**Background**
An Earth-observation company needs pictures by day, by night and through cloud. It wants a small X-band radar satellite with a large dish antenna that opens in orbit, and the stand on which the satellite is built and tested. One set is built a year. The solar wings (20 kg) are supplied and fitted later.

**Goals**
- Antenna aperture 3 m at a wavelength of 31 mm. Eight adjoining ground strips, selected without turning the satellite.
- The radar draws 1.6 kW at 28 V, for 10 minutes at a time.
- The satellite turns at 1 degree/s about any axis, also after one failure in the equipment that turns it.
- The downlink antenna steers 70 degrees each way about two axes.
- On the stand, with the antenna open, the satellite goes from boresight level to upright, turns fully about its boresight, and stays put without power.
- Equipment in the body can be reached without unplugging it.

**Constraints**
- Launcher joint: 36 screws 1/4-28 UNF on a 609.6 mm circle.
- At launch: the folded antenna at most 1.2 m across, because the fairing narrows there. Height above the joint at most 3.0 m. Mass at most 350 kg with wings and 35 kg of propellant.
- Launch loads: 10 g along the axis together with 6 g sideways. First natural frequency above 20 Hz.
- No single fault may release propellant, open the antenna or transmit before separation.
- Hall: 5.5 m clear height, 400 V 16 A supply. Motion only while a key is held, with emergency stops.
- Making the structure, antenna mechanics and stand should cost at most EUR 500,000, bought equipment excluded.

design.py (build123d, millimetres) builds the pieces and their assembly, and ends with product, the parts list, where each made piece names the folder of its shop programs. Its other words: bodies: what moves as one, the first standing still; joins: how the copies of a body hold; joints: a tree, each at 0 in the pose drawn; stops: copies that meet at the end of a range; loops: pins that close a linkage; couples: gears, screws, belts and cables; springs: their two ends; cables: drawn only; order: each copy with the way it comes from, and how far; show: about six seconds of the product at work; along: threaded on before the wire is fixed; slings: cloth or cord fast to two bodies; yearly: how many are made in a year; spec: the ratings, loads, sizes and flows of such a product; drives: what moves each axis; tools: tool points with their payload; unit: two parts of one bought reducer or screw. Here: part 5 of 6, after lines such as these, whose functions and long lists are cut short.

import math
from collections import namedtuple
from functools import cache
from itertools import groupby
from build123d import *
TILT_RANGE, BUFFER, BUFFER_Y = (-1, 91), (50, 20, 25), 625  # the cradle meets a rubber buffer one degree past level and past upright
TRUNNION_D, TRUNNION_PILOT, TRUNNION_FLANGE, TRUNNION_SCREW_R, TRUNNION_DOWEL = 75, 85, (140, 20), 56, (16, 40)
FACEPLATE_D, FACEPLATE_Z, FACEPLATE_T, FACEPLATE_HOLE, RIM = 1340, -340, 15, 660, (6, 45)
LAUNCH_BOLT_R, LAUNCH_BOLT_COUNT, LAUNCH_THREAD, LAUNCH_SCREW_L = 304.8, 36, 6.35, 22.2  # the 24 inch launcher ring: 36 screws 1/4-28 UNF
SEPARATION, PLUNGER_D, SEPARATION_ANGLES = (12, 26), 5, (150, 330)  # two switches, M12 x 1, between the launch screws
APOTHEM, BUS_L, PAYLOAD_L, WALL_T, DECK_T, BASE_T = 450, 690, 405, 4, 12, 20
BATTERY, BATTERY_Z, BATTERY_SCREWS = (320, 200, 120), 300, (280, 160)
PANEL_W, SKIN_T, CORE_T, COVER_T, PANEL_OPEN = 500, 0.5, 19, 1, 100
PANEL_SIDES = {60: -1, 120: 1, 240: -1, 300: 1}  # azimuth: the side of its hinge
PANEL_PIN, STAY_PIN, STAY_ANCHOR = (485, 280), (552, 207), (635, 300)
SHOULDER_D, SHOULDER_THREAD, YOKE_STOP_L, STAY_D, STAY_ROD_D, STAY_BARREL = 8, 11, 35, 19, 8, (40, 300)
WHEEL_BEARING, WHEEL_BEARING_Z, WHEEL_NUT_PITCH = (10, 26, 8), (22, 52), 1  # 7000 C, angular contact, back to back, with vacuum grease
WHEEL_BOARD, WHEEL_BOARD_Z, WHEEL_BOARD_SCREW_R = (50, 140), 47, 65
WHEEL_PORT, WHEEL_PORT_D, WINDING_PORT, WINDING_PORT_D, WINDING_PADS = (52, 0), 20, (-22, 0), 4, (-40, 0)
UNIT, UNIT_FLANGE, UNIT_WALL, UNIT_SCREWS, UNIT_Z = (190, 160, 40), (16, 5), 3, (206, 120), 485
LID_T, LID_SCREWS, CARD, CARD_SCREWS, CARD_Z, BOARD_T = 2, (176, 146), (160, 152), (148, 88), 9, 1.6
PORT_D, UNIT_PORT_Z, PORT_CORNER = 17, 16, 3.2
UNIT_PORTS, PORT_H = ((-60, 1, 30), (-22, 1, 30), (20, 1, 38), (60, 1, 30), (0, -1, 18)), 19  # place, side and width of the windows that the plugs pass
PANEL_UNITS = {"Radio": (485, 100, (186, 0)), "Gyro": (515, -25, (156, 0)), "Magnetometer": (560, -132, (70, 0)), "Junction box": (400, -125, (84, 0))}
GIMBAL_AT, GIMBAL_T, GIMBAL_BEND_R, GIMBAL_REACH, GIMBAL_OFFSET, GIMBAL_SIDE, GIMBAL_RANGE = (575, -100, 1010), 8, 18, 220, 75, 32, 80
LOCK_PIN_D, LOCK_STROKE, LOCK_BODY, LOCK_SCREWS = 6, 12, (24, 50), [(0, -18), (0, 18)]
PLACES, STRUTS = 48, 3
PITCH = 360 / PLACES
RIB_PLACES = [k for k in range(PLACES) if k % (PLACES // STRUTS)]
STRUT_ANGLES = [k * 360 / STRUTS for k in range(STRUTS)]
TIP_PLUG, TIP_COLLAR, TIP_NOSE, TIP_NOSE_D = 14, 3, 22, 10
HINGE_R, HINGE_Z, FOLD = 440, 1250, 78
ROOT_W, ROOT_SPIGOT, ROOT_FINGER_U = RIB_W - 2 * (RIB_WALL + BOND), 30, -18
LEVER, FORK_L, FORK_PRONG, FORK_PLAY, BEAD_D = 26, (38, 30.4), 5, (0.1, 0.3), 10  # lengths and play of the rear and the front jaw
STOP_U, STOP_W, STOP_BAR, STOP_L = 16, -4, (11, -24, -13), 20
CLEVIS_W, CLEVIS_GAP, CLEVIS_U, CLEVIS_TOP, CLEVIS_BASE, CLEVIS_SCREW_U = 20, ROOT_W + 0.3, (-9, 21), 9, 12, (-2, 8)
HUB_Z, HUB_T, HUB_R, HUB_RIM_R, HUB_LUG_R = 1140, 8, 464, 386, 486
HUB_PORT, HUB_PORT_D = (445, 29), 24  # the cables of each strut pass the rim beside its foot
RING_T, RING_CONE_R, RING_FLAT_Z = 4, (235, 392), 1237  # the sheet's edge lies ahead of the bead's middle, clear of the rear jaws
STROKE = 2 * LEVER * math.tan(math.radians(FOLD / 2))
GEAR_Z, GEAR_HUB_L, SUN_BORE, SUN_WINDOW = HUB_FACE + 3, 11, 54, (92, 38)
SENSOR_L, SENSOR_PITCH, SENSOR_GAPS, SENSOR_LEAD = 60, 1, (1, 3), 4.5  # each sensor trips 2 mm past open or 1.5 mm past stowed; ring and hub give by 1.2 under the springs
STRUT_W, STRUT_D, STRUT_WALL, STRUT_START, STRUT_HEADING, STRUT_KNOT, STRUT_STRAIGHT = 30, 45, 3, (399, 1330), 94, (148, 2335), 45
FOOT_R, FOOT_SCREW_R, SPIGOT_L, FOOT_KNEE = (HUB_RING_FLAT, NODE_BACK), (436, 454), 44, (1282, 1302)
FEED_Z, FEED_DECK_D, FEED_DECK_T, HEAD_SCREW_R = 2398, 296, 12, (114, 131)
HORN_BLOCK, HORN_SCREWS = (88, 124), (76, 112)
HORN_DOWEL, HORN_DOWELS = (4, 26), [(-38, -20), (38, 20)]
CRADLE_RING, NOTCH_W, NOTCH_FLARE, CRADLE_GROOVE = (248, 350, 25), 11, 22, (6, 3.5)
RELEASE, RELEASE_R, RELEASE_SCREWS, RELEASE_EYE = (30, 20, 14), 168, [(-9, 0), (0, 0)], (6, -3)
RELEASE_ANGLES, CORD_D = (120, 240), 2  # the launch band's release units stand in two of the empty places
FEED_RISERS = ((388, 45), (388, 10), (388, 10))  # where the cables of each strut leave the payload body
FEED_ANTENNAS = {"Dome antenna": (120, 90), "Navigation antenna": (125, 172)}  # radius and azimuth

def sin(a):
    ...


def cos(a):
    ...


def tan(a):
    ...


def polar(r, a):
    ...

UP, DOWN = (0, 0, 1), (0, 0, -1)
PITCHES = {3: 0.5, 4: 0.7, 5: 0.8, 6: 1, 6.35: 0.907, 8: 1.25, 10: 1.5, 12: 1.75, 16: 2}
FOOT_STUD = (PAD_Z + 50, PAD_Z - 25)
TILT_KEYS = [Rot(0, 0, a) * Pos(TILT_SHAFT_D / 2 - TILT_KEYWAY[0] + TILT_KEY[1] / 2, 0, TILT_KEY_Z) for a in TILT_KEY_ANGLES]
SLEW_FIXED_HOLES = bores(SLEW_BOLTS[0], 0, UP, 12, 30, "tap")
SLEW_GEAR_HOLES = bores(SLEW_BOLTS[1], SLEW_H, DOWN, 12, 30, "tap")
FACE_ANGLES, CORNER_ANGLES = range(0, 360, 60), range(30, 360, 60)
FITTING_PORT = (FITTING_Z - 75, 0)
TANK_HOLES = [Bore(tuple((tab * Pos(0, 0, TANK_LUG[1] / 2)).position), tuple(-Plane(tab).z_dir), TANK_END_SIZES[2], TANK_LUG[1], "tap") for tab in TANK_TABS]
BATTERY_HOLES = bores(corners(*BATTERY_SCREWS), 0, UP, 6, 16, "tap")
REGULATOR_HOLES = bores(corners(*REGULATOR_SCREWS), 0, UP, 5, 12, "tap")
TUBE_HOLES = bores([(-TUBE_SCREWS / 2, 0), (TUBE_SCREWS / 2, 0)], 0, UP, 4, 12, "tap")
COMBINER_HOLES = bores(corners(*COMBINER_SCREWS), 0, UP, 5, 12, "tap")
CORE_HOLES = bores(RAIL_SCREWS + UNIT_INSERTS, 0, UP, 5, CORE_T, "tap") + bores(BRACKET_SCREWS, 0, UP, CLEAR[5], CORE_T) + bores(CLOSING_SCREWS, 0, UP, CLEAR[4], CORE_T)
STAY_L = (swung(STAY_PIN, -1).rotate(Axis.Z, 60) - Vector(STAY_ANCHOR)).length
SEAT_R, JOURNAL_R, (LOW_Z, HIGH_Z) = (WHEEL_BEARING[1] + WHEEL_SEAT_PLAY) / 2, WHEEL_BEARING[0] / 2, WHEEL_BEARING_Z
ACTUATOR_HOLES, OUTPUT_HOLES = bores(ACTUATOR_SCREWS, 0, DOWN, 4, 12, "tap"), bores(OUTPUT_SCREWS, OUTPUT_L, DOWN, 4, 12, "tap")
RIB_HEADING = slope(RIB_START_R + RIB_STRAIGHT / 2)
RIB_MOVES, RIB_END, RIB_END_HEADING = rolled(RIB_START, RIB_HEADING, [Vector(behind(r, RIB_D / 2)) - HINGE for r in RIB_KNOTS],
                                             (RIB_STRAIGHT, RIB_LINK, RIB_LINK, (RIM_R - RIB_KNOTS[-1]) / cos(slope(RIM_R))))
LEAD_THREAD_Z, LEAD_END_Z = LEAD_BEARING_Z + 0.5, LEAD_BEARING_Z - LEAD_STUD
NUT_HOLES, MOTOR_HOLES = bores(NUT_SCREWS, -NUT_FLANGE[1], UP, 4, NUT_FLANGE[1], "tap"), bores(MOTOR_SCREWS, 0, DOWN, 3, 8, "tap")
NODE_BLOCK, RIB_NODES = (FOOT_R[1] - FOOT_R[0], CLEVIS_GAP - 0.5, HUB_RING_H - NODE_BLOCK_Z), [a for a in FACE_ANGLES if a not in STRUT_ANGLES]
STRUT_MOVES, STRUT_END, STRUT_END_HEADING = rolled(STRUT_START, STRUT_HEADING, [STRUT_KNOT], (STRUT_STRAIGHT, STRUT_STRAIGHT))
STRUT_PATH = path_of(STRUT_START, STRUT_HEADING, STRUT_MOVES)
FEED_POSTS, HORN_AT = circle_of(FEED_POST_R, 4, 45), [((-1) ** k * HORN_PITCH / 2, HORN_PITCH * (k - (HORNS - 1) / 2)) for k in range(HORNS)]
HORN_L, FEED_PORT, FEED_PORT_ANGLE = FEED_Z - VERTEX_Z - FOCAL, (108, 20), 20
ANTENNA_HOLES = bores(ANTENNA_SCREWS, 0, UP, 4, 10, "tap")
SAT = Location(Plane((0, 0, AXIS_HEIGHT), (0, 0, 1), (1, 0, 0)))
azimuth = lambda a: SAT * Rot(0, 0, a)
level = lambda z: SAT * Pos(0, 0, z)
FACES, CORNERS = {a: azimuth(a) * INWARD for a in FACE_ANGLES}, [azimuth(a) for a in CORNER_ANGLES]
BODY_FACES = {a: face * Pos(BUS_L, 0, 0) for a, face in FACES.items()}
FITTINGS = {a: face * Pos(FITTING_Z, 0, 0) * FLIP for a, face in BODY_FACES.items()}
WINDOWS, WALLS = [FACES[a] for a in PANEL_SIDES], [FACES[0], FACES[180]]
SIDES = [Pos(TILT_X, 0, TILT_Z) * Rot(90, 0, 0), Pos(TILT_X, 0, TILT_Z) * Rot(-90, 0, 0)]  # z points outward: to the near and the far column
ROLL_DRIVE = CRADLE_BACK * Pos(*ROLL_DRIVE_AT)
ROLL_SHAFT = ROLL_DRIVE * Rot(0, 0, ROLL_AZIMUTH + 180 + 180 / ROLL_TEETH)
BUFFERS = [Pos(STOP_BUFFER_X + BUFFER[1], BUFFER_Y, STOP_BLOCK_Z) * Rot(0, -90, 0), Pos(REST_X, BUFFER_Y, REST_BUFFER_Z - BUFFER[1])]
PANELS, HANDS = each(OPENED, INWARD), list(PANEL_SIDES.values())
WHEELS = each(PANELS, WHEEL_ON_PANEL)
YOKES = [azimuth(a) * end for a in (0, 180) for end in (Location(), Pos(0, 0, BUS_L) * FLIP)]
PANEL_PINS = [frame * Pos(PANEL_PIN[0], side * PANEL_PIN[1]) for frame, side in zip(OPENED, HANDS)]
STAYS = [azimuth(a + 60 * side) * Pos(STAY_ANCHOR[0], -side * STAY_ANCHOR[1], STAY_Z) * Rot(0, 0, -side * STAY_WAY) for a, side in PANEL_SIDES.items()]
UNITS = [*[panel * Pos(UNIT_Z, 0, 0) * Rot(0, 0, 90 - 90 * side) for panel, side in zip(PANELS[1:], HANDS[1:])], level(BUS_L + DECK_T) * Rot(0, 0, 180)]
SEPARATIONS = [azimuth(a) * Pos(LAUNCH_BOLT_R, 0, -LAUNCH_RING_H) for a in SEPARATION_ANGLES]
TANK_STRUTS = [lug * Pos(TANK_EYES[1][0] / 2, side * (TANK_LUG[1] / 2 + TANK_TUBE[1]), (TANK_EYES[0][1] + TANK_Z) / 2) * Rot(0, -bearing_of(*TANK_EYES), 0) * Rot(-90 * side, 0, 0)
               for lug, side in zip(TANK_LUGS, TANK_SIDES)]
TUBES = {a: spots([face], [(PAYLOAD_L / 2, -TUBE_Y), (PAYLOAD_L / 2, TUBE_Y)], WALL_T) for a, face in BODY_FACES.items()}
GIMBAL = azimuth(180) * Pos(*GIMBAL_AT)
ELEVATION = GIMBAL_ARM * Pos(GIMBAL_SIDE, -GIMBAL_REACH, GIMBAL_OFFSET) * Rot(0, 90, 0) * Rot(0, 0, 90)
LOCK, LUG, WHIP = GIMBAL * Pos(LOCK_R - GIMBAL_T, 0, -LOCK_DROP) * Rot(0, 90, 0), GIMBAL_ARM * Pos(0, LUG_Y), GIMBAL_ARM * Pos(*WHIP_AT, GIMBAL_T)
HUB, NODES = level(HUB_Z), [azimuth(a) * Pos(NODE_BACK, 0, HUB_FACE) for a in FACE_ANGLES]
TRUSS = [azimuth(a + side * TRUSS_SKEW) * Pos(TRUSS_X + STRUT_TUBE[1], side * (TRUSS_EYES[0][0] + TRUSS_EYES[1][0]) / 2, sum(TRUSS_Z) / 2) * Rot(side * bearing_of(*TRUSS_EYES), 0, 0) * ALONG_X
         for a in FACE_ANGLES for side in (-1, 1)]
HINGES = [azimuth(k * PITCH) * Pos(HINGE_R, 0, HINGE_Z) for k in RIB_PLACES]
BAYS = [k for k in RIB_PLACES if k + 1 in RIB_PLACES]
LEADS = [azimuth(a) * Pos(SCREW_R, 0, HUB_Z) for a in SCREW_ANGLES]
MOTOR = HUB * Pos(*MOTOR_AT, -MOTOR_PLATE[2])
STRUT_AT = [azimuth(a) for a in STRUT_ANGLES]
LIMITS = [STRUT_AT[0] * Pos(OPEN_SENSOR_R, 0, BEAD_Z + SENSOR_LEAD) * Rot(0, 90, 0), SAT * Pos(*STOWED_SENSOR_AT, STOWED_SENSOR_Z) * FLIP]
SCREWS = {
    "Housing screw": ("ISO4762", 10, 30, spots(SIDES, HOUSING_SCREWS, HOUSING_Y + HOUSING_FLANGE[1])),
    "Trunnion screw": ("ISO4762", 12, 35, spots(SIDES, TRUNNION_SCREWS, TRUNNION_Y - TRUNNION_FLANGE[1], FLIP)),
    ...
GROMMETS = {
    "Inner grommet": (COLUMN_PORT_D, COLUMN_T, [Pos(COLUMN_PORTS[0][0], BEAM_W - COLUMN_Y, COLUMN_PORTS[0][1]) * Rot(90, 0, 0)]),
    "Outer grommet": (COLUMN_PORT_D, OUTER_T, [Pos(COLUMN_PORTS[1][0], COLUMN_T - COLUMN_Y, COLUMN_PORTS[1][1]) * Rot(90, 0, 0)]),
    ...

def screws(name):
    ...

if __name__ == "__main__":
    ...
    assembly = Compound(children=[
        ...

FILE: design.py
        *screws("Horn block screw"),  # Horn block screw
        *screws("Tuning screw"),  # Tuning screw
        *screws("Tie screw"),  # Tie screw
        *screws("Release screw"),  # Release screw
        *screws("Cradle screw"),  # Cradle screw
        *screws("Feed lid screw"),  # Feed lid screw
        *screws("Antenna screw"),  # Antenna screw
    ])


# Product
ALU, SHEET, STEEL = "aluminium 6061-T6", "aluminium 5052-H32", "mild steel S235"
WHITE, CREAM, BLACK, GOLD, RED = "#e8e9ea paint", "#e6e3d2 paint", "black paint", "#c9a23a gold", "#c23a36 plastic"
RIBS, FOUR, SIX = range(1, len(HINGES) + 1), range(1, 5), range(1, 7)
rib_at = lambda k: RIB_PLACES.index(k % PLACES) + 1
GORES = [*[(f"Gore-{n}", rib_at(k), rib_at(k + 1)) for n, k in enumerate(BAYS, 1)], *[(f"Wide gore-{n}", rib_at(round(a / PITCH) - 1), rib_at(round(a / PITCH) + 1)) for n, a in enumerate(STRUT_ANGLES, 1)]]


def point(frame, x=0, y=0, z=0):
    return [round(v, 4) for v in (frame * Pos(x, y, z)).position]


def way(frame, x=0, y=0, z=1):
    return [round(v, 7) + 0.0 for v in (frame * Pos(x, y, z)).position - frame.position]


def made(material, finish=None, *names):
    return {name: {"folder": name.lower().replace(" ", "_"), "material": material, **({"finish": finish} if finish else {})} for name in names}


def threads(holes):
    return [{"male": False, "d": h.d, "pitch": PITCHES[h.d], "from": list(h.at), "to": list(Vector(h.at) + Vector(h.along) * h.depth)} for h in holes if h.kind == "tap"]


def stud(d, start, end, pitch=None):
    return [{"male": True, "d": d, "pitch": pitch or PITCHES[d], "from": [0, 0, start], "to": [0, 0, end]}]


def bought(what, finish, grams, tapped=(), material="aluminium 6061-T6"):
    return {"bought": what, "finish": finish, "material": material, "grams": grams, **({"threads": list(tapped)} if tapped else {})}


def bearing(name, what, grams=None):
    return {f"{name} {ring}": bought(what, "steel", round(grams * share), material="bearing steel 100Cr6") if grams else {"bought": what} for ring, share in (("outer", 0.6), ("inner", 0.4))}

def named(name, count, k=None):
    """The first count copies of a piece, or the k-th set of count."""
    first = count * (k - 1) if k else 0
    return [f"{name}-{first + n}" for n in range(1, count + 1)]


def of(k, *names):
    return [f"{name}-{k}" for name in names]


def all_of(*names):
    return [copy for name in names for copy in named(name, len(SCREWS[name][3]))]


def put(what, frame=None, direction=UP, travel=60):
    return {"put": [what] if isinstance(what, str) else list(what), **({"from": way(frame, *direction), "travel": travel} if frame else {})}


def drive(name, count=None, k=None, only=None):
    """Steps that drive a set of screws home along their own axes."""
    _, _, length, places = SCREWS[name]
    steps = {}
    for copy in [f"{name}-{n}" for n in only] if only else named(name, count or len(places), k):
        place = places[int(copy.rpartition("-")[2]) - 1]
        steps.setdefault(tuple(way(place)), put([], place, UP, length + 2))["put"].append(copy)
    return list(steps.values())


def push(name, count=None, k=None):
    """Steps that push a set of grommets into their holes."""
    _, sheet, places = GROMMETS[name]
    return [put(copy, places[int(copy.rpartition("-")[2]) - 1], DOWN, sheet + 4) for copy in named(name, count or len(places), k)]


def group(name, *steps):
    return {"group": name, "steps": list(steps)}


TILT_MOTOR = "worm and planetary geared motor 400 V 0.55 kW with brake, encoder and cam limit switches, 20000:1, hollow shaft 70 with two keyways, torque arm 500 with rubber bush 40"
ROLL_MOTOR = "double worm geared motor 400 V 0.18 kW with brake, encoder and cam limit switches, 360:1, shaft 35"
SLEWING = "sealed slewing ring 672 x 840 x 56, 138 teeth module 6"
WHEEL_MOTOR = "frameless brushless motor 48 x 13, 28 V 100 W, with Hall sensors"
DEPLOY_MOTOR = "planetary geared motor 32 mm 51:1, 28 V 60 W, with encoder"
ACTUATOR_NAME = "rotary actuator 28 V 10 W, stepper with strain wave gear 100:1, end stops and position sensor"
PULLER_NAME = "pin puller actuator 28 V 15 W, pin 6, stroke 12, with a detent at each end, reset by hand"
SEPARATION_NAME = "separation switch M12x1 with spring plunger, twin contacts that close on release, 28 V 1 A"
LEAD_SET, STAY_NAME = "lead screw Tr12 x 2 with machined end, stop collar and flanged bronze nut", "lockable oil-damped strut 8/19 without gas force, stroke 240, with release lever"
shoulder = lambda length: bought(f"shoulder screw ISO 7379 8 x {length}", "blackened steel", round(8 + 0.4 * length), stud(6, 0, -SHOULDER_THREAD), "alloy steel 42CrMo4")

PIECES = {
    **made(STEEL, WHITE, "Base beam", "Cross beam", "Beam cap", "Foot pad", "Column plate", "Outer plate", "Column head", "Drive plate", "Column front", "Column back", "Brace", "Stop block", "Rest post", "Rest cap",
           "Cradle plate", "Cradle side", "Cradle beam", "Bearing housing", "Torque pin", "End cap"),
    **made(STEEL, CREAM, "Faceplate", "Faceplate rim"),
    **made("alloy steel 42CrMo4", WHITE, "Trunnion"), **made("alloy steel 42CrMo4", "blackened steel", "Drive trunnion", "Roll pinion"),
    **made(ALU, CREAM, "Adapter ring", "Adapter wall", "Adapter plate", "Adapter drum"),
    **made(ALU, WHITE, "Base ring", "Base deck", "Mid deck", "Bus longeron", "Side frame", "Side wall", "Frame rail", "Frame bar", "Frame arm", "Node post"),
    **made(SHEET, WHITE, "Front yoke", "Rear yoke"),
    **made(SHEET, "#2f6f86 paint", "Plume shield"),
    **made(ALU, "aluminium", "Tank lug", "Payload deck", "Top deck", "Payload longeron", "Corner lug", "Hub bar", "Clevis", "Rib root", "Rib tip", "Strut head", "Feed post", "Wheel base", "Guide post", "Sun gear", "Screw gear",
           "Ring bead", "Motor plate", "Bearing cap", "Dish post", "Lock lug"),
    **made(ALU, "#d8c0b8 paint", "Payload panel", "Gimbal panel"),
    **made(ALU, "#5a5248 anodised", "Unit case", "Unit lid"),
    **made(ALU, BLACK, "Rib", "Feed strut", "Strut foot", "Hub plate", "Hub ring", "Node block"),
    **made("aluminium 6061-T4", BLACK, "Tank strut"),
    **made("aluminium 6061-T4", "aluminium", "Hub strut"),
    **made(SHEET, "aluminium", "Wheel bracket", "Drive ring"),
    **made(SHEET, "#b3ab98 anodised", "Wheel cover"),
    **made(SHEET, "#3a3a38 paint", "Centre dish", "Gimbal bracket", "Gimbal gusset", "Gimbal foot", "Gimbal arm"),
    **made(SHEET, GOLD, "Feed deck", "Feed floor", "Feed band", "Feed lid"),
    **made(ALU, "copper", "Horn block"),
    **{name: {"folder": "panel_skin", "material": SHEET, "finish": finish} for name, finish in (("Inner skin", BLACK), ("Outer skin", WHITE))},
    **{name: {"folder": "panel_cover", "material": "ABS", "finish": finish} for name, finish in (("Upper cover", "#e8d8d0 plastic"), ("Lower cover", RED))},
    **made("ABS", RED, "Radiator cover"),
    **made("PET", "#2a2a30 plastic", "Deck blanket"),
    **made("acetal (POM)", "black plastic", "Tip cradle"),
    **made("phosphor bronze", None, "Ring bush"),
    **made("stainless steel 303", None, "Hinge pin", "Motor pinion", "Post spacer"), **made("stainless steel 420", None, "Wheel shaft", "Wheel sleeve", "Wheel spacer"), **made("brass C360", None, "Flywheel"),
    **made("stainless steel 304", None, "Housing shim", "Gear retainer"), **made("spring steel", None, "Rib spring"),
    **made("fabric", "#c9a24a fabric", "Gore", "Wide gore"),
    **made("FR4", "green plastic", "Wheel board", "Drive card", "Power card", "Processor card", "Radar card"),
    **{name: {"bought": f"{standard} M{d}x{length}", "finish": "stainless steel"} for name, (standard, d, length, _) in SCREWS.items()},
    "Launch screw": bought("socket cap screw 1/4-28 UNF x 7/8, NAS1351", "stainless steel", 7.5, stud(LAUNCH_THREAD, 0, -LAUNCH_SCREW_L), "stainless steel 316"),
    **{name: bought(f"rubber grommet for hole {d} in sheet {t}", "black rubber", round(d * t / 40, 1), material="rubber EPDM") for name, (d, t, _) in GROMMETS.items()},
    **bearing("Tilt bearing", "sealed spherical roller bearing 24015 75 x 115 x 40", 1550), **bearing("Sun bearing", "ball bearing 6809 45 x 58 x 7", 40),
    **bearing("Wheel bearing", "angular contact ball bearing 7000 C P4 10 x 26 x 8", 19), **bearing("Lead bearing", "double-row angular contact ball bearing 3200 10 x 30 x 14", 51),
    "Wheel nut": {"bought": f"ISO4035 M8x{WHEEL_NUT_PITCH}"}, "Lead screw nut": {"bought": "ISO4032 M8"}, "Sensor nut": {"bought": f"ISO4035 M8x{SENSOR_PITCH}"},
    **{name: {**bought(f"circlip DIN 471 {size}", "blackened steel", grams, material="spring steel"), "flexible": True} for name, size, grams in (("Pinion circlip", "35 x 1.5", 4), ("Post circlip", "45 x 1.75", 7))},
    "Panel pin": shoulder(10), "Anchor pin": shoulder(20), "Stay pin": shoulder(25), "Anchor nut": {"bought": "ISO4035 M6"},
    "Levelling foot": bought("levelling foot M16, 15 kN", "zinc steel", 2500, stud(16, *FOOT_STUD), STEEL), "Foot nut": {"bought": "ISO4035 M16"},
    "Control box": bought("two-axis motion controller 400 V 16 A with supply inlet, breakers, torque-limiting inverters, encoder, limit switch and pendant inputs, cable glands and emergency stop button",
                          "light grey plastic", 3200, material="PC V0"),
    "Pendant": bought("control pendant 24 V with four hold-to-run keys, emergency stop button and parking magnet", "yellow plastic", 550, material="PC V0"),
    "Tilt buffer": bought("rubber buffer 50 x 20 with M10 stud", "black rubber", 95, stud(10, 0, -BUFFER[2]), "rubber NR"),
    **{name: {"bought": f"ISO2338 {d}x{length}"} for name, (d, length) in (("Trunnion dowel", TRUNNION_DOWEL), ("Horn dowel", HORN_DOWEL))},
    "Earth lug": bought("ring cable lug DIN 46234, 6 mm2 for M6", "steel", 2, material="copper"),
    "Tilt gearmotor": bought(TILT_MOTOR, "#1f5a48 paint", 95000, material="cast iron"), "Tilt output": bought(TILT_MOTOR, "steel", 5800, material="steel C45"),
    "Roll gearmotor": bought(ROLL_MOTOR, "#1f5a48 paint", 34000, material="cast iron"), "Roll output": bought(ROLL_MOTOR, "steel", 3000, material="steel C45"),
    "Tilt key": bought("parallel key DIN 6885 A 20 x 12 x 160", "steel", 293, material="steel C45"), "Roll key": bought("parallel key DIN 6885 A 10 x 8 x 32", "steel", 19, material="steel C45"),
    "Slewing ring": bought(SLEWING, "blackened steel", 26000, threads(SLEW_FIXED_HOLES), "steel C45"), "Slewing gear": bought(SLEWING, "blackened steel", 33000, threads(SLEW_GEAR_HOLES), "steel C45"),
    "Tank": bought("titanium diaphragm tank 44 litres 24 bar with fill valves, latch valve 28 V 20 W, filter, pressure sensor and heaters 28 V 15 W with thermostats and cut-out, dry, in a black blanket",
                   "#2a2a2e paint", 6400, threads(TANK_HOLES), "titanium grade 2"),
    "Thruster": bought("hydrazine thruster 5 N with two-seat solenoid valve 28 V 9 W and heater 4 W with thermostat and cut-out", "steel", 450, material="stainless steel 304"),
    "Battery": bought("lithium-ion battery 28 V 20 Ah with fuse, contactor, protection circuit and thermistor", "#c8ccd4 paint", 8000, threads(BATTERY_HOLES)),
    "Array regulator": bought("solar array regulator 400 W, 28 V, with blocking diodes, charge control and wing socket", "#c8ccd4 paint", 1200, threads(REGULATOR_HOLES)),
    "Skin connector": bought("skin connector box 28 V with battery plug, arming plug, flight plug and umbilical socket", "#9a9ca0 paint", 450),
    "Torque rod": bought("magnetic torque rod 30 A m2, 28 V 3 W", BLACK, 1400),
    "Separation switch": bought(SEPARATION_NAME, "steel", 16, stud(SEPARATION[0], 1, SEPARATION[1], SENSOR_PITCH), "stainless steel 303"),
    "Separation plunger": bought(SEPARATION_NAME, "steel", 4, material="stainless steel 420"),
    "Panel core": bought("aluminium honeycomb core 19 mm, cut to size, with potted inserts and taped edges", "#c99a2a plastic", 750, threads(CORE_HOLES)),
    "Stay barrel": bought(STAY_NAME, WHITE, 260, material=STEEL), "Stay rod": bought(STAY_NAME, "chrome", 150, material="steel C45"),
    "Wheel stator": bought(WHEEL_MOTOR, "copper", 95, material="electrical steel M270-35A"), "Wheel rotor": bought(WHEEL_MOTOR, "steel", 45, material="stainless steel 430"),
    "Radio": bought("S-band command transceiver with diplexer, two antenna ports and separate supply inputs for receiver and transmitter, 28 V 15 W", "#b8b4ac paint", 1300), "Gyro": bought("fibre-optic gyro unit 28 V 12 W", "steel", 2800),
    "Magnetometer": bought("three-axis magnetometer 28 V 1 W", "#b3ab98 paint", 350), "Junction box": bought("distribution box 28 V 25 A with fuses, an armed outlet and a flight outlet", WHITE, 400),
    "Tube amplifier": bought("X-band travelling-wave tube with its supply, 28 V 200 W", "aluminium", 2300, threads(TUBE_HOLES)),
    "Recorder": bought("solid-state recorder 240 Gbit, 28 V 40 W", BLACK, 3500, threads(TUBE_HOLES)),
    "Downlink transmitter": bought("X-band transmitter 600 Mbit/s, 28 V 70 W", BLACK, 2800, threads(TUBE_HOLES)),
    "Combiner": bought("radar exciter and receiver with ten-way divider, combiner, circulator and trigger input, 28 V 40 W", "aluminium", 5000, threads(COMBINER_HOLES)),
    **{f"{side} star tracker": bought(f"star tracker with baffle and heat strap, {hand} hand, 28 V 8 W", "chrome", 2200) for side, hand in (("Near", "left"), ("Far", "right"))},
    "Sensor pod": bought("sun sensors and navigation receiver in a foil blanket, 28 V 8 W", "chrome", 2500),
    "Actuator case": bought(ACTUATOR_NAME, "#6b675c paint", 1500, threads(ACTUATOR_HOLES)), "Actuator output": bought(ACTUATOR_NAME, "steel", 400, threads(OUTPUT_HOLES), "stainless steel 304"),
    "Downlink horn": bought("X-band horn antenna", "#3a3a38 paint", 300), "Whip antenna": bought("S-band whip antenna with ball tip and flange foot", WHITE, 60),
    "Pin puller": bought(PULLER_NAME, "#6b675c paint", 70), "Lock pin": bought(PULLER_NAME, "steel", 12, material="stainless steel 420"),
    "Lead screw": bought(LEAD_SET, "steel", 100, stud(8, LEAD_THREAD_Z, LEAD_END_Z), "stainless steel 303"), "Lead nut": bought(LEAD_SET, "bronze", 115, threads(NUT_HOLES), "phosphor bronze"),
    "Deployment motor": bought(DEPLOY_MOTOR, "steel", 440, threads(MOTOR_HOLES), "stainless steel 303"), "Deployment shaft": bought(DEPLOY_MOTOR, "steel", 15, material="stainless steel 303"),
    "Limit sensor": bought("inductive limit sensor M8x1, factor 1, flush, range 1.5 mm, NPN, 28 V", "steel", 15, stud(8, 0, SENSOR_L, SENSOR_PITCH), "stainless steel 303"),
    "Switch network": bought("ferrite switch network with eight WR-90 ports and strobe input, 28 V 10 W", GOLD, 1800),
    "Band release": bought("thermal knife 28 V 15 W with cord tensioner", GOLD, 35),
    "Dome antenna": bought("S-band antenna with radome", "white plastic", 250, threads(ANTENNA_HOLES)), "Navigation antenna": bought("navigation antenna with protective cap", "#4f6a1c plastic", 400, threads(ANTENNA_HOLES)),
}

ADAPTER = ["Adapter ring-1", *named("Adapter wall", 6), "Adapter plate-1", "Adapter drum-1"]
COLUMN_PLATES = (of(1, "Column plate", "Outer plate", "Column head"), ["Drive plate-1", "Column plate-2"])
STAND = [*COLUMN_PLATES[0], *COLUMN_PLATES[1], *named("Base beam", 2), *named("Cross beam", 3), *all_of("Housing screw", "Control box screw", "Earth screw"),
         *of(1, "Stop block", "Rest post", "Rest cap", "Inner grommet", "Outer grommet", "Control box", "Pendant", "Earth lug", "Tilt gearmotor", "Torque pin", "End cap", "Tilt drive screw"),
         *[copy for name in ("Beam cap", "Foot pad", "Levelling foot", "Foot nut") for copy in named(name, 4)],
         *[copy for name in ("Column front", "Column back", "Brace", "Tilt buffer", "Housing shim", "Bearing housing", "Tilt bearing outer") for copy in named(name, 2)]]
CRADLE = [*of(1, "Cradle plate", "Trunnion", "Drive trunnion", "Tilt output", "Slewing ring", "Roll gearmotor"), *of(2, "End cap", "Tilt drive screw"), *named("Trunnion dowel", 8),
          *all_of("Trunnion screw", "Slewing screw", "Roll drive screw"),
          *[copy for name in ("Cradle side", "Cradle beam", "Tilt bearing inner", "Tilt key") for copy in named(name, 2)]]
COVERS = ["Upper cover-1", "Lower cover-1", "Lower cover-2", "Upper cover-2"]
CARDS = ["Drive card-1", "Power card-1", "Processor card-1", "Radar card-1"]
unit_copies = lambda k: [*of(k, "Unit case", "Unit lid"), CARDS[k - 1], *named("Card screw", 4, k), *named("Lid screw", 4, k), *named("Unit screw", 4, k)]


def panel_copies(k):
    return [COVERS[k - 1], *of(k, "Inner skin", "Panel core", "Outer skin", "Stay pin", "Wheel bracket", "Wheel base", "Wheel sleeve", "Wheel stator", "Wheel board", "Wheel cover"),
            *[copy for name, count in (("Frame rail", 2), ("Frame bar", 2), ("Frame arm", 2), ("Panel pin", 2), ("Wheel bearing outer", 2), ("Rail screw", 4), ("Bracket screw", 4), ("Wheel screw", 4),
                                       ("Wheel board screw", 3)) for copy in named(name, count, k)],
            *(unit_copies(k - 1) if k > 1 else [*of(1, *PANEL_UNITS), *all_of("Sensor screw")])]


SATELLITE = [*ADAPTER, *unit_copies(4), *[gore for gore, _, _ in GORES], *named("Actuator screw", 4),
             *of(1, "Slewing gear", "Faceplate", "Faceplate rim", "Base ring", "Base deck", "Mid deck", "Tank", "Skin connector", "Payload deck", "Top deck", "Deck blanket", "Radiator cover", "Recorder", "Downlink transmitter",
                 "Combiner", "Near star tracker", "Far star tracker", "Sensor pod", "Gimbal panel", "Gimbal bracket", "Gimbal foot", "Actuator case", "Pin puller",
                 "Hub plate", "Hub ring", "Guide post", "Sun bearing inner", "Post spacer", "Post circlip", "Motor plate", "Deployment motor", "Centre dish",
                 "Feed deck", "Horn block", "Switch network", "Tip cradle", "Feed floor", "Feed lid", *FEED_ANTENNAS),
             *[copy for count, names in ((2, ("Side wall", "Front yoke", "Rear yoke", "Battery", "Array regulator", "Hub bar", "Limit sensor", "Sensor nut", "Feed band", "Horn dowel", "Band release", "Gimbal gusset",
                                              "Separation switch", "Separation plunger")), (3, ("Torque rod", "Strut foot", "Feed strut", "Strut head", "Feed grommet", "Hub grommet", "Node block")),
                                         (4, ("Side frame", "Plume shield", "Anchor pin", "Anchor nut", "Lead bearing outer", "Bearing cap", "Feed post", "Panel grommet")),
                                         (5, ("Payload panel",)), (6, ("Bus longeron", "Tank lug", "Tank strut", "Thruster", "Payload longeron", "Corner lug", "Node post", "Dish post")),
                                         (10, ("Tube amplifier",)), (12, ("Hub strut",)), (len(RIBS), ("Clevis", "Hinge pin", "Rib spring"))) for name in names for copy in named(name, count)],
             *all_of("Faceplate screw", "Adapter screw", "Launch screw", "Base ring screw", "Frame screw", "Tank lug screw", "Tank strut screw", "Thruster screw", "Shield screw", "Battery screw", "Torque rod screw",
                     "Rear longeron screw", "Front longeron screw", "Regulator screw", "Skin connector screw", "Pin puller screw", "Dish post screw", "Tuning screw", "Tie screw", "Release screw",
                     "Yoke screw", "Yoke stop screw", "Mating screw", "Body screw", "Tube screw", "Combiner screw", "Fitting screw", "Gimbal screw", "Gimbal foot screw",
                     "Corner screw", "Truss screw", "Node screw", "Node bolt", "Hub ring screw", "Hub bar screw", "Post screw",
                     "Motor screw", "Motor plate screw", "Cap screw", "Centre screw", "Stop screw", "Clevis screw", "Foot screw", "Head screw", "Horn block screw", "Cradle screw", "Feed lid screw", "Antenna screw")]

BODIES = {
    "stand": STAND, "cradle": CRADLE, "roll pinion": of(1, "Roll output", "Roll key", "Roll pinion", "Pinion circlip"), "satellite": SATELLITE,
    **{f"panel {k}": panel_copies(k) for k in FOUR},
    **{f"stay barrel {k}": of(k, "Stay barrel") for k in FOUR}, **{f"stay rod {k}": of(k, "Stay rod") for k in FOUR},
    **{f"flywheel {k}": [*of(k, "Flywheel", "Wheel shaft", "Wheel rotor", "Wheel spacer"), *named("Wheel nut", 2, k), *named("Wheel bearing inner", 2, k)] for k in FOUR},
    "gimbal arm": [*of(1, "Actuator output", "Gimbal arm", "Lock lug", "Whip antenna"), "Actuator case-2", *named("Actuator screw", 4, 2), *all_of("Arm screw", "Lug screw", "Whip screw")], "lock pin": ["Lock pin-1"],
    "horn": ["Actuator output-2", "Downlink horn-1", *all_of("Horn screw")],
    "drive ring": [*of(1, "Drive ring", "Ring bead", "Ring bush"), *named("Lead nut", 4), *all_of("Bush screw", "Lead nut screw")],
    "sun gear": [*of(1, "Sun gear", "Sun bearing outer", "Gear retainer"), *all_of("Retainer screw")], "motor pinion": [*of(1, "Deployment shaft", "Motor pinion"), "Gear set screw-5"],
    **{f"lead screw {k}": of(k, "Lead screw", "Lead bearing inner", "Lead screw nut", "Screw gear", "Gear set screw") for k in FOUR},
    **{f"rib {k}": of(k, "Rib root", "Rib", "Rib tip") for k in RIBS},
}

JOINS = [
    # Stand and handling frames: fillet welds
    *[[f"Base beam-{k}", other, "weld"] for k in (1, 2) for other in (*named("Cross beam", 3), *named("Beam cap", 2, k), *named("Foot pad", 2, k), *COLUMN_PLATES[k - 1][:2], f"Brace-{k}")],
    *[[plate, strip, "weld"] for k in (1, 2) for plate in COLUMN_PLATES[k - 1] for strip in of(k, "Column front", "Column back")],
    *[[*of(k, "Column back", "Brace"), "weld"] for k in (1, 2)],
    *[[*pair, "weld"] for pair in (of(1, "Outer plate", "Column head"), ["Column plate-2", "Stop block-1"], of(1, "Cross beam", "Rest post"), of(1, "Rest post", "Rest cap"), of(1, "Drive plate", "Torque pin"))],
    [*of(1, "Base beam", "Pendant"), "magnet"],
    *[[f"Cradle side-{k}", dowel, "press"] for k in (1, 2) for dowel in named("Trunnion dowel", 4, k)],
    *[["Cradle plate-1", other, "weld"] for other in (*named("Cradle side", 2), *named("Cradle beam", 2))], *[[side, beam, "weld"] for side in named("Cradle side", 2) for beam in named("Cradle beam", 2)],
    ["Faceplate-1", "Faceplate rim-1", "weld"], ["Adapter plate-1", "Adapter drum-1", "weld"],
    *[[wall, other, "weld"] for wall in named("Adapter wall", 6) for other in ("Adapter ring-1", "Adapter plate-1")],
    *[[rail, other, "weld"] for k in FOUR for rail in named("Frame rail", 2, k) for other in (*named("Frame bar", 2, k), *named("Frame arm", 2, k))],
    *[[gusset, other, "weld"] for gusset in named("Gimbal gusset", 2) for other in of(1, "Gimbal bracket", "Gimbal foot")],
    # TIG stitches, those of the bead between the forks
    ["Drive ring-1", "Ring bead-1", "weld"], *[["Feed floor-1", band, "weld"] for band in named("Feed band", 2)],
    *[[*of(k, "Bearing housing", "Tilt bearing outer"), "press"] for k in (1, 2)], ["Trunnion-1", "Tilt bearing inner-1", "press"], ["Drive trunnion-1", "Tilt bearing inner-2", "press"],
    *[[*of(k, "Panel core", skin), "glue"] for k in FOUR for skin in ("Inner skin", "Outer skin")],
    ["Radiator cover-1", "Payload panel-3", "glue"], ["Deck blanket-1", "Top deck-1", "glue"],
    *[join for k in FOUR for join in ([*of(k, "Wheel base", "Wheel stator"), "glue"], [*of(k, "Wheel base", "Wheel cover"), "glue"], [*of(k, "Wheel shaft", "Wheel rotor"), "glue"],
                                      [*of(k, "Wheel base", "Wheel sleeve"), "glue"], [*of(k, "Wheel shaft", "Flywheel"), "press"], *[[f"Wheel sleeve-{k}", ring, "glue"] for ring in named("Wheel bearing outer", 2, k)])],
    ["Guide post-1", "Sun bearing inner-1", "press"], *[["Hub plate-1", ring, "press"] for ring in named("Lead bearing outer", 4)], *[["Horn block-1", dowel, "press"] for dowel in named("Horn dowel", 2)],
    ["Hub plate-1", "Hub ring-1", "glue"],  # epoxy, so that the box works as one piece
    *[[*of(k, "Feed strut", end), "glue"] for k in (1, 2, 3) for end in ("Strut foot", "Strut head")],
    *[join for k in RIBS for join in ([*of(k, "Rib", "Rib root"), "glue"], [*of(k, "Rib", "Rib tip"), "glue"], [*of(k, "Clevis", "Hinge pin"), "press"])],
    *[[gore, f"Rib-{k}", "glue"] for gore, *ribs in GORES for k in ribs],
    # Thread-locking adhesive. All flight screws get it, but only those that turn or that keep a setting are listed
    *[[f"Wheel shaft-{k}", nut, "glue"] for k in FOUR for nut in named("Wheel nut", 2, k)], *[[*of(k, "Lead screw", "Lead screw nut"), "glue"] for k in FOUR],
    *[[*of(k, "Clevis", "Stop screw"), "glue"] for k in RIBS], *[["Base ring-1", switch, "glue"] for switch in named("Separation switch", 2)],
]


def joint(name, on, moves, frame, kind="hinge", axis=UP, **more):
    return {"name": name, "type": kind, "on": on, "moves": moves, "at": point(frame), "axis": way(frame, *axis), **more}


STAY_STROKE = (Vector(STAY_PIN).rotate(Axis.Z, 60) - Vector(STAY_ANCHOR)).length - STAY_L
JOINTS = [
    joint("tilt", "stand", "cradle", SIDES[0], range=list(TILT_RANGE), after={f"panel {k}": PANEL_OPEN for k in FOUR}),
    joint("roll", "cradle", "satellite", level(FACEPLATE_Z), range=[-180, 180]),
    joint("roll pinion", "cradle", "roll pinion", ROLL_DRIVE),
    # The stays hold the panels open or shut; for flight, screws through the rows of edge holes take over, and frames, yokes and stays come off.
    *[joint(f"panel {k}", "satellite", f"panel {k}", pin * Pos(0, 0, BUS_L / 2), axis=(0, 0, -side), range=[0, PANEL_OPEN], holds_by=of(k, "Stay barrel", "Stay rod")) for k, pin, side in zip(FOUR, PANEL_PINS, HANDS)],
    *[joint(f"stay swing {k}", "satellite", f"stay barrel {k}", stay) for k, stay in zip(FOUR, STAYS)],
    *[joint(f"stay {k}", f"stay barrel {k}", f"stay rod {k}", stay * Pos(STAY_BARREL[1], 0, 0), "slide", (1, 0, 0), range=[0, STAY_STROKE]) for k, stay in zip(FOUR, STAYS)],
    *[joint(f"wheel {k}", f"panel {k}", f"flywheel {k}", wheel * Pos(0, 0, HIGH_Z)) for k, wheel in zip(FOUR, WHEELS)],
    joint("gimbal azimuth", "satellite", "gimbal arm", GIMBAL, range=[-GIMBAL_RANGE, GIMBAL_RANGE]),
    joint("gimbal elevation", "gimbal arm", "horn", ELEVATION, range=[-GIMBAL_RANGE, GIMBAL_RANGE]),
    joint("gimbal lock", "satellite", "lock pin", LOCK, "slide", range=[0, LOCK_STROKE], holds_by=of(1, "Pin puller", "Lock pin")),
    joint("deploy", "satellite", "drive ring", level(RING_FLAT_Z), "slide", range=[-STROKE, 0]),
    *[joint(f"lead screw {k}", "satellite", f"lead screw {k}", lead) for k, lead in zip(FOUR, LEADS)],
    joint("sun gear", "satellite", "sun gear", level(GEAR_Z)), joint("motor pinion", "satellite", "motor pinion", MOTOR),
    *[joint(f"rib {k}", "satellite", f"rib {k}", hinge, axis=(0, -1, 0), range=[0, FOLD]) for k, hinge in zip(RIBS, HINGES)],
]

OUT, SIDEWAYS = (1, 0, 0), (0, 1, 0)
WORLD = Location()


def column_steps(k):
    plates = COLUMN_PLATES[k - 1]
    return [group(f"column {k}", put(plates[0]), put(of(k, "Column back"), SIDES[0]), put(of(k, "Column front"), SIDES[0]), *[put(plate, SIDES[0]) for plate in plates[1:]]), put(f"@column {k}", WORLD),
            put(f"Brace-{k}", WORLD, (-0.6, 0, 0.8))]


def wheel_steps(k):
    wheel, (low, high) = WHEELS[k - 1], zip(named("Wheel bearing outer", 2, k), named("Wheel bearing inner", 2, k))
    low_nut, high_nut = named("Wheel nut", 2, k)
    return [group(f"spindle {k}", put(f"Wheel sleeve-{k}"), put(low, wheel, DOWN, 12), put(f"Wheel spacer-{k}", wheel, UP, 35), put(high, wheel, UP, 12), put(f"Wheel shaft-{k}", wheel, UP, 65),
                  put(f"Wheel rotor-{k}", wheel, DOWN, 25), put(low_nut, wheel, DOWN, 10)),
            group(f"wheel {k}", put(f"Wheel base-{k}"), put(f"Wheel stator-{k}", wheel, DOWN, 25), put(f"Wheel board-{k}", wheel), *drive("Wheel board screw", 3, k),
                  put(f"@spindle {k}", wheel), put(f"Flywheel-{k}", wheel), put(high_nut, wheel, UP, 10), put(f"Wheel cover-{k}", wheel), put(f"Wheel bracket-{k}", wheel, DOWN), *drive("Wheel screw", 4, k))]


def unit_steps(k):
    unit = UNITS[k - 1]
    return [group(f"unit {k}", put(f"Unit case-{k}"), put(CARDS[k - 1], unit), *drive("Card screw", 4, k), put(f"Unit lid-{k}", unit), *drive("Lid screw", 4, k))]


def panel_steps(k):
    panel, (rear, front) = PANELS[k - 1], named("Frame arm", 2, k)
    fitted = [put(f"@unit {k - 1}", panel), *drive("Unit screw", 4, k - 1)] if k > 1 else [put(of(1, *PANEL_UNITS), panel, UP, 150), *drive("Sensor screw")]
    return [*wheel_steps(k), *(unit_steps(k - 1) if k > 1 else []),
            group(f"handling frame {k}", put(named("Frame rail", 2, k)), put(named("Frame bar", 2, k), panel, DOWN), put(rear, SAT, DOWN), put(front, SAT)),
            group(f"panel {k}", put(f"Panel core-{k}"), put(f"Inner skin-{k}", panel), put(f"Outer skin-{k}", panel, DOWN), *fitted, put(f"@wheel {k}", panel, UP, 150), *drive("Bracket screw", 4, k),
                  put(COVERS[k - 1], panel, DOWN), put(f"@handling frame {k}", panel, DOWN), *drive("Rail screw", 4, k))]


def hang_panel(k):
    rear, front = named("Panel pin", 2, k)
    return [put(f"@panel {k}", PANELS[k - 1], (0, -HANDS[k - 1], 0), 300), put(rear, SAT, DOWN, 25), put(front, SAT, UP, 25),
            put(of(k, "Stay barrel", "Stay rod"), SAT, UP, 30), put(of(k, "Anchor pin", "Stay pin"), SAT, UP, 40), put(f"Anchor nut-{k}", SAT, DOWN, 10)]


def rib_steps(k):
    hinge = HINGES[k - 1]
    along = lambda heading: (cos(heading), 0, sin(heading))
    return [group(f"rib {k}", put(f"Clevis-{k}"), put(f"Rib root-{k}", hinge, UP, 40), put(f"Rib spring-{k}", hinge, SIDEWAYS, CLEVIS_W + 2),
                  put(f"Hinge pin-{k}", hinge, SIDEWAYS, 50), put(f"Rib-{k}", hinge, along(RIB_HEADING), ROOT_SPIGOT + 2), put(f"Rib tip-{k}", hinge, along(RIB_END_HEADING), TIP_PLUG + 2))]


def hook_rib(k):
    hinge = HINGES[k - 1]
    return {**put(f"@rib {k}", hinge, OUT, 60), "turn": {"at": point(hinge, -LEVER, 0, STROKE / 2), "axis": way(hinge, 0, -1, 0), "angle": FOLD / 2}}


def strut_steps(k):
    strut = STRUT_AT[k - 1]
    return [group(f"strut {k}", put(f"Feed strut-{k}"), put(f"Strut foot-{k}", strut, (-cos(STRUT_HEADING), 0, -sin(STRUT_HEADING)), SPIGOT_L + 5),
                  put(f"Strut head-{k}", strut, (cos(STRUT_END_HEADING), 0, sin(STRUT_END_HEADING)), SPIGOT_L + 5), *drive("Tie screw", 2, k))]


def payload_panel_steps(k):
    a = FACE_ANGLES[k - 1]
    panel, units = ("Gimbal panel-1", of(1, "Recorder", "Downlink transmitter")) if a == 180 else (f"Payload panel-{k - (a > 180)}", named("Tube amplifier", 2, k - (a > 180)))
    return [group(f"payload panel {k}", put(panel), put(units, FACES[a]), *drive("Tube screw", 4, k))]


ORDER = [
    put(named("Cross beam", 3)), *[put(f"Base beam-{k}", SIDES[k - 1]) for k in (1, 2)],
    put(["Beam cap-1", "Beam cap-3"], SAT, DOWN), put(["Beam cap-2", "Beam cap-4"], SAT), put(named("Foot pad", 4), WORLD, DOWN, 10), *column_steps(1), *column_steps(2),
    *[step for k in FOUR for step in (group(f"foot {k}", put(f"Levelling foot-{k}"), put(f"Foot nut-{k}", WORLD)), put(f"@foot {k}", WORLD, DOWN, 55))],
    put("Stop block-1", SIDES[0]), put("Torque pin-1", SIDES[1]), put("Rest post-1", WORLD), put("Rest cap-1", WORLD), *[put(f"Tilt buffer-{k}", BUFFERS[k - 1], UP, BUFFER[2] + 2) for k in (1, 2)],
    *push("Inner grommet"), *push("Outer grommet"), put(of(1, "Control box", "Earth lug"), WORLD), put("Pendant-1", SIDES[0]), *drive("Control box screw"), *drive("Earth screw"),
    group("cradle", put("Cradle plate-1"), put(named("Cradle beam", 2), SAT, DOWN), put(named("Cradle side", 2), SAT, DOWN, 200)), put("@cradle", SAT, DOWN, 300),
    put("Trunnion-1", SIDES[0], DOWN, 220), put("Drive trunnion-1", SIDES[1], DOWN, 400), *drive("Trunnion screw"), *[put(named("Trunnion dowel", 4, k), SIDES[k - 1], DOWN, 45) for k in (1, 2)],
    *[put(f"Housing shim-{k}", SIDES[k - 1], UP, 220) for k in (1, 2)],
    *[step for k in (1, 2) for step in (group(f"housing {k}", put(f"Bearing housing-{k}"), put(of(k, "Tilt bearing outer", "Tilt bearing inner"), SIDES[k - 1], DOWN, 45)), put(f"@housing {k}", SIDES[k - 1], UP, 220))],
    *drive("Housing screw"), *[put(f"Tilt key-{k}", SIDES[1] * key, OUT, 15) for k, key in enumerate(TILT_KEYS, 1)], put(of(1, "Tilt gearmotor", "Tilt output"), SIDES[1], UP, 220),
    put(named("End cap", 2), SIDES[1]), *drive("Tilt drive screw"),
    put(of(1, "Slewing ring", "Slewing gear"), SAT), *drive("Slewing screw"),
    group("roll drive", put(of(1, "Roll gearmotor", "Roll output")), put("Roll key-1", ROLL_SHAFT, OUT, 10), put("Roll pinion-1", SAT), put("Pinion circlip-1", SAT, UP, 10)),
    put("@roll drive", SAT, DOWN, 80), *drive("Roll drive screw"),
    group("faceplate", put("Faceplate-1"), put("Faceplate rim-1", SAT, DOWN)), put("@faceplate", SAT), *drive("Faceplate screw"),
    group("adapter", put("Adapter ring-1"), *[put(wall, SAT) for wall in named("Adapter wall", 6)], put("Adapter plate-1", SAT), put("Adapter drum-1", SAT)), put("@adapter", SAT), *drive("Adapter screw"),

    *[group(f"side wall {k}", put(f"Side wall-{k}"), put(of(k, "Battery", "Array regulator"), WALLS[k - 1]), *drive("Battery screw", 4, k), *drive("Regulator screw", 4, k),
            *([put("Torque rod-3", WALLS[1]), *drive("Torque rod screw", 2, 3)] if k == 2 else [])) for k in (1, 2)],
    group("mid deck", put("Mid deck-1"), put(named("Torque rod", 2), SAT, DOWN), *drive("Torque rod screw", 4)),
    group("bus", put("Base deck-1"), put("Base ring-1", SAT, DOWN), *drive("Base ring screw"), *[put(of(k, "Separation switch", "Separation plunger"), SAT, DOWN, SEPARATION[1] + 2) for k in (1, 2)],
          put(named("Tank lug", 6), SAT), *drive("Tank lug screw"), put([*named("Thruster", 6), *named("Plume shield", 4), "Skin connector-1"], SAT, DOWN),
          *drive("Thruster screw"), *drive("Shield screw"), *drive("Skin connector screw"), *[put(f"Tank strut-{k}", TANK_STRUTS[k - 1], UP, 20) for k in SIX], put("Tank-1", SAT, UP, 250), *drive("Tank strut screw"),
          put(named("Bus longeron", 6), SAT), *drive("Rear longeron screw"), put("@mid deck", SAT), *drive("Front longeron screw"),
          *[put(f"Side frame-{k}", WINDOWS[k - 1], DOWN) for k in FOUR], *[put(f"@side wall {k}", WALLS[k - 1], DOWN, 130) for k in (1, 2)], *drive("Frame screw")),
    put("@bus", SAT, UP, 150), *drive("Launch screw"),

    *unit_steps(4), *[step for k in SIX for step in payload_panel_steps(k)],
    group("top deck", put("Top deck-1"), put("Combiner-1", SAT, DOWN), *drive("Combiner screw"), put("Deck blanket-1", SAT), put(named("Corner lug", 6), SAT), *drive("Corner screw")),
    group("gimbal bracket", put("Gimbal gusset-1"), put(of(1, "Gimbal bracket", "Gimbal foot"), GIMBAL, SIDEWAYS), put("Gimbal gusset-2", GIMBAL, SIDEWAYS),
          put(of(1, "Pin puller", "Lock pin"), LOCK, DOWN, 12), *drive("Pin puller screw")),
    group("gimbal arm", put("Gimbal arm-1"), put("Lock lug-1", LUG, DOWN), *drive("Lug screw")),
    group("payload", put("Payload deck-1"), put("@unit 4", SAT), *drive("Unit screw", 4, 4), put(named("Payload longeron", 6), SAT), put("@top deck", SAT, UP, 80),
          *[put(f"@payload panel {k}", FACES[a], DOWN, 80) for k, a in zip(SIX, FACE_ANGLES)], *drive("Body screw"), *push("Panel grommet"), put("Radiator cover-1", FACES[120], DOWN),
          put("Sensor pod-1", FITTINGS[0]), put("Near star tracker-1", FITTINGS[60]), put("Far star tracker-1", FITTINGS[300]), *drive("Fitting screw"),
          put("@gimbal bracket", FITTINGS[180]), *drive("Gimbal screw"), *drive("Gimbal foot screw"),
          put(of(1, "Actuator case", "Actuator output"), GIMBAL, DOWN, 20), *drive("Actuator screw", 4, 1), put("@gimbal arm", GIMBAL), *drive("Arm screw"), put("Whip antenna-1", GIMBAL, UP, 10), *drive("Whip screw"),
          put(of(2, "Actuator case", "Actuator output"), ELEVATION, DOWN, 20), *drive("Actuator screw", 4, 2), put("Downlink horn-1", ELEVATION), *drive("Horn screw")),
    put("@payload", SAT, UP, 100),
    *[{"put": [f"Mating screw-{k}"], "path": [way(SAT, 0, 0, -110), way(azimuth(a), 0, side * 120, 0), way(azimuth(a), 200, 0, 0)]} for k, a, side in zip(SIX, (60, 60, 120, 240, 240, 300), (1, -1, -1, 1, -1, -1))],
    *[step for k, name in enumerate([f"{end} yoke-{n}" for n in (1, 2) for end in ("Front", "Rear")], 1)
      for step in (group(f"yoke {k}", put(name), *drive("Yoke stop screw", 2, k)), put(f"@yoke {k}", YOKES[k - 1], OUT))], *drive("Yoke screw"),
    *[step for k in FOUR for step in (*panel_steps(k), *hang_panel(k))],

    *[step for k in RIBS for step in rib_steps(k)], *[step for k in (1, 2, 3) for step in strut_steps(k)],
    group("sun gear", put("Sun gear-1"), put(of(1, "Sun bearing outer", "Sun bearing inner"), SAT, DOWN, 10), put("Gear retainer-1", SAT, DOWN, 10), *drive("Retainer screw")),
    group("deployment motor", put(of(1, "Deployment motor", "Deployment shaft")), put("Motor plate-1", SAT), *drive("Motor screw"), put("Motor pinion-1", SAT), *drive("Gear set screw", 1, 5)),
    group("drive ring", put("Drive ring-1"), put("Ring bead-1", SAT, DOWN), put("Ring bush-1", SAT), *drive("Bush screw"),
          *[put(of(k, "Lead screw", "Lead nut"), SAT, UP, 130) for k in FOUR], *drive("Lead nut screw"), put(named("Screw gear", 4), SAT, DOWN), *drive("Gear set screw", 4)),

    group("horn block", put("Horn block-1"), put(named("Horn dowel", 2), SAT, UP, 12), *[{**step, "travel": HORN_BLOCK[0] / 2} for step in drive("Tuning screw")]),
    group("tip cradle", put("Tip cradle-1"), put(named("Band release", 2), SAT, DOWN), *drive("Release screw")),
    group("feed housing", put("Feed floor-1"), put(named("Feed band", 2), SAT)),
    group("feed lid", put("Feed lid-1"), put(of(1, *FEED_ANTENNAS), SAT), *drive("Antenna screw")),
    group("antenna", put("Hub plate-1"), put("Hub ring-1", SAT), *drive("Hub ring screw"), *push("Hub grommet"), put(named("Hub bar", 2), SAT, DOWN), *drive("Hub bar screw"),
          *[put(of(k, "Lead bearing outer", "Lead bearing inner"), SAT, DOWN, 10) for k in FOUR],
          put(named("Bearing cap", 4), SAT, DOWN, 12), *drive("Cap screw"), put("@deployment motor", SAT, DOWN, 35), *drive("Motor plate screw"),
          put("Guide post-1", SAT), *drive("Post screw"), put("@sun gear", SAT, UP, 110), put("Post spacer-1", SAT, UP, 100), put("Post circlip-1", SAT, UP, 100),
          put("@drive ring", SAT, UP, 130), put(named("Lead screw nut", 4), SAT, DOWN, 15), put(named("Dish post", 6), SAT, UP, 130), *drive("Dish post screw"), put("Centre dish-1", SAT), *drive("Centre screw"),
          *[hook_rib(k) for k in RIBS], *drive("Clevis screw"), put(named("Stop screw", len(RIBS)), SAT, DOWN, HINGE_Z + STOP_W - HUB_Z + 2),
          put([f"@strut {k}" for k in (1, 2, 3)], SAT, UP, 200), *drive("Foot screw"), *[put(f"{name}-{k}", LIMITS[k - 1], UP, SENSOR_L) for name in ("Limit sensor", "Sensor nut") for k in (1, 2)],
          *[put(f"Node block-{k}", azimuth(a), OUT, 40) for k, a in enumerate(RIB_NODES, 1)], *[put(f"Node post-{k}", node, OUT, 30) for k, node in zip(SIX, NODES)], *drive("Node bolt"), *drive("Node screw"),
          put("Feed deck-1", SAT), *drive("Head screw"), *push("Feed grommet"), put("@horn block", SAT, DOWN), put("Switch network-1", SAT), *drive("Horn block screw"), put("@tip cradle", SAT, UP, 110), put("@feed housing", SAT),
          put(named("Feed post", 4), SAT, UP, 100), *[{"put": [f"Cradle screw-{k}"], "path": [way(SAT, 0, 0, -55), way(SAT, *post, 0)]} for k, post in zip(FOUR, FEED_POSTS)],
          put("@feed lid", SAT), *drive("Feed lid screw"),
          *[put(f"Hub strut-{k}", strut, UP, 30) for k, strut in enumerate(TRUSS, 1)], *drive("Truss screw", only=[n for n in range(1, 25) if n % 4 > 1]),
          put([gore for gore, _, _ in GORES], SAT, UP, 3)),
    put("@antenna", SAT, UP, 150), *drive("Truss screw", only=[n for n in range(1, 25) if n % 4 < 2]),
]


def via(body, frame, *points):
    return [(body, Vector(point(frame, *p))) for p in points]


def lead(d, finish, *runs, bend=3.5):
    """A cable along a polyline, its corners rounded to so many diameters."""
    stops = [stop for run in runs for stop in run]
    legs = [b - a for (_, a), (_, b) in zip(stops, stops[1:])]
    room = [leg.length * (0.48 if 0 < k < len(legs) - 1 else 0.95 if len(legs) > 1 else 0) for k, leg in enumerate(legs)]
    through = [(*stops[0], legs[0])]
    for k, (body, corner) in enumerate(stops[1:-1]):
        before, after = legs[k], legs[k + 1]
        cut = min(max(bend * d * tan(before.get_angle(after) / 2), 2 * d), room[k], room[k + 1])
        through += [(body, corner - before.normalized() * cut, before), (body, corner + after.normalized() * cut, after)]
    return {"d": d, "finish": finish, "through": [[body, [round(v, 1) for v in at], [round(v, 3) for v in leg.normalized()]] for body, at, leg in (*through, (*stops[-1], legs[-1]))]}


DARK, LIGHT, BLUE, COAX, EARTH = "black rubber", "white plastic", "#8fb0e0 plastic", "copper", "green-yellow plastic"
fixed = lambda frame, *points: via("satellite", frame, *points)
around = lambda *places: fixed(SAT, *[(*polar(r, a), z) for r, a, z in places])
on_panel = lambda k, *points: via(f"panel {k}", PANELS[k - 1], *[(x, HANDS[k - 1] * y, z) for x, y, z in points])  # y counts toward the hinge
in_window = lambda k, *points: fixed(WINDOWS[k - 1], *[(x, HANDS[k - 1] * y, z) for x, y, z in points])
port_x = lambda k, port: UNIT_Z + HANDS[k - 1] * UNIT_PORTS[port][0]
from_card = lambda k, port, x=0: on_panel(k, *[(port_x(k, port) + x, y, UNIT_PORT_Z) for y in (CARD[1] / 2, 130)]) + in_window(k, (port_x(k, port) + x, 115, 75))
from_junction = lambda x, y=125: on_panel(1, (x, y, 110), (x, y, 160))
from_radio = lambda x: on_panel(1, (x, -100, 58), (x, -100, 158), (x, 125, 158)) + in_window(1, (x, 100, 200))
from_battery = lambda k, y, reach: fixed(WALLS[k - 1], (BATTERY_Z + BATTERY[0] / 2 + 10, y, WALL_T + 80), (reach, y, WALL_T + 80))
from_radar_card = lambda port, x, z, reach: fixed(UNITS[3], *[(UNIT_PORTS[port][0] + x, UNIT_PORTS[port][1] * y, UNIT_PORT_Z + z + up) for y, up in ((CARD[1] / 2, 0), (reach, 0), (reach, 80))])
from_wheel = lambda k, y: via(f"panel {k}", WHEELS[k - 1], (*WHEEL_PORT, WHEEL_BOARD_Z - 10), (*WHEEL_PORT, 14), (WHEEL_PORT[0], y, 14))
from_tube = lambda a, y, top=40, x=110: fixed(BODY_FACES[a], (x, y, WALL_T + top), (x, y, WALL_T + top + 45))
through_port = lambda a, y, out, x=0: fixed(BODY_FACES[a], (FITTING_PORT[0] + x, y, 60), (FITTING_PORT[0] + x, y, -out))
to_separation = lambda k, y: fixed(SEPARATIONS[k], (-55, y, SEPARATION[1] + 10), (0, y, SEPARATION[1] + 10), (0, y, SEPARATION[1]))
TUBE_PORTS = list(zip([TUBES[0][1], *[tube for a in PANEL_SIDES for tube in TUBES[a]], TUBES[0][0]], range(18, 360, 36)))
STRUT_LINE = [STRUT_PATH @ (k / 8) for k in range(1, 8)]


def up_strut(k, shift=0):
    """From inside the payload body behind the hub ring, through the grommet in the rim, along the side of a strut and through the feed deck."""
    (x, y), (rim_x, rim_y), side, (deck_x, deck_y) = FEED_RISERS[k], HUB_PORT, STRUT_W / 2 + 5, polar(FEED_PORT[0], FEED_PORT_ANGLE)
    return fixed(STRUT_AT[k], (x + shift, y, 990), (x + shift, y, 1112 - shift), (rim_x + shift, rim_y, 1112 - shift), (rim_x + shift, rim_y, 1190), (rim_x + shift, side, 1290), (STRUT_START[0] + shift, side, 1390),
                 *[(at.X + shift, side, at.Z) for at in STRUT_LINE], (STRUT_KNOT[0] + 8 + shift, side, STRUT_KNOT[1] - 25), (deck_x + shift, deck_y, FEED_Z - 35), (deck_x + shift, deck_y, 2465 + 2 * shift))


def launch_band(start, end):
    """From the eye of one release unit to the other; while the reflector is open it is parked on the tips of the cradle's teeth."""
    (x, z), r, parked, aside = RELEASE_EYE, CRADLE_RING[1] / 2 + CORD_D, CRADLE_RING[2] - 3, RELEASE[1] / 2
    eye = lambda a, side: fixed(azimuth(a) * Pos(RELEASE_R, 0, FEED_Z + FEED_DECK_T), (x, side * aside, z), (x + 5, side * (aside + 5), z), (x + 5, side * (aside + 5), parked))
    return lead(CORD_D, "#c9b458 fabric", eye(start, 1), around(*[(r, a, FEED_Z + FEED_DECK_T + parked) for a in range(start + 10, end, 10)]), eye(end, -1)[::-1], bend=r / CORD_D)
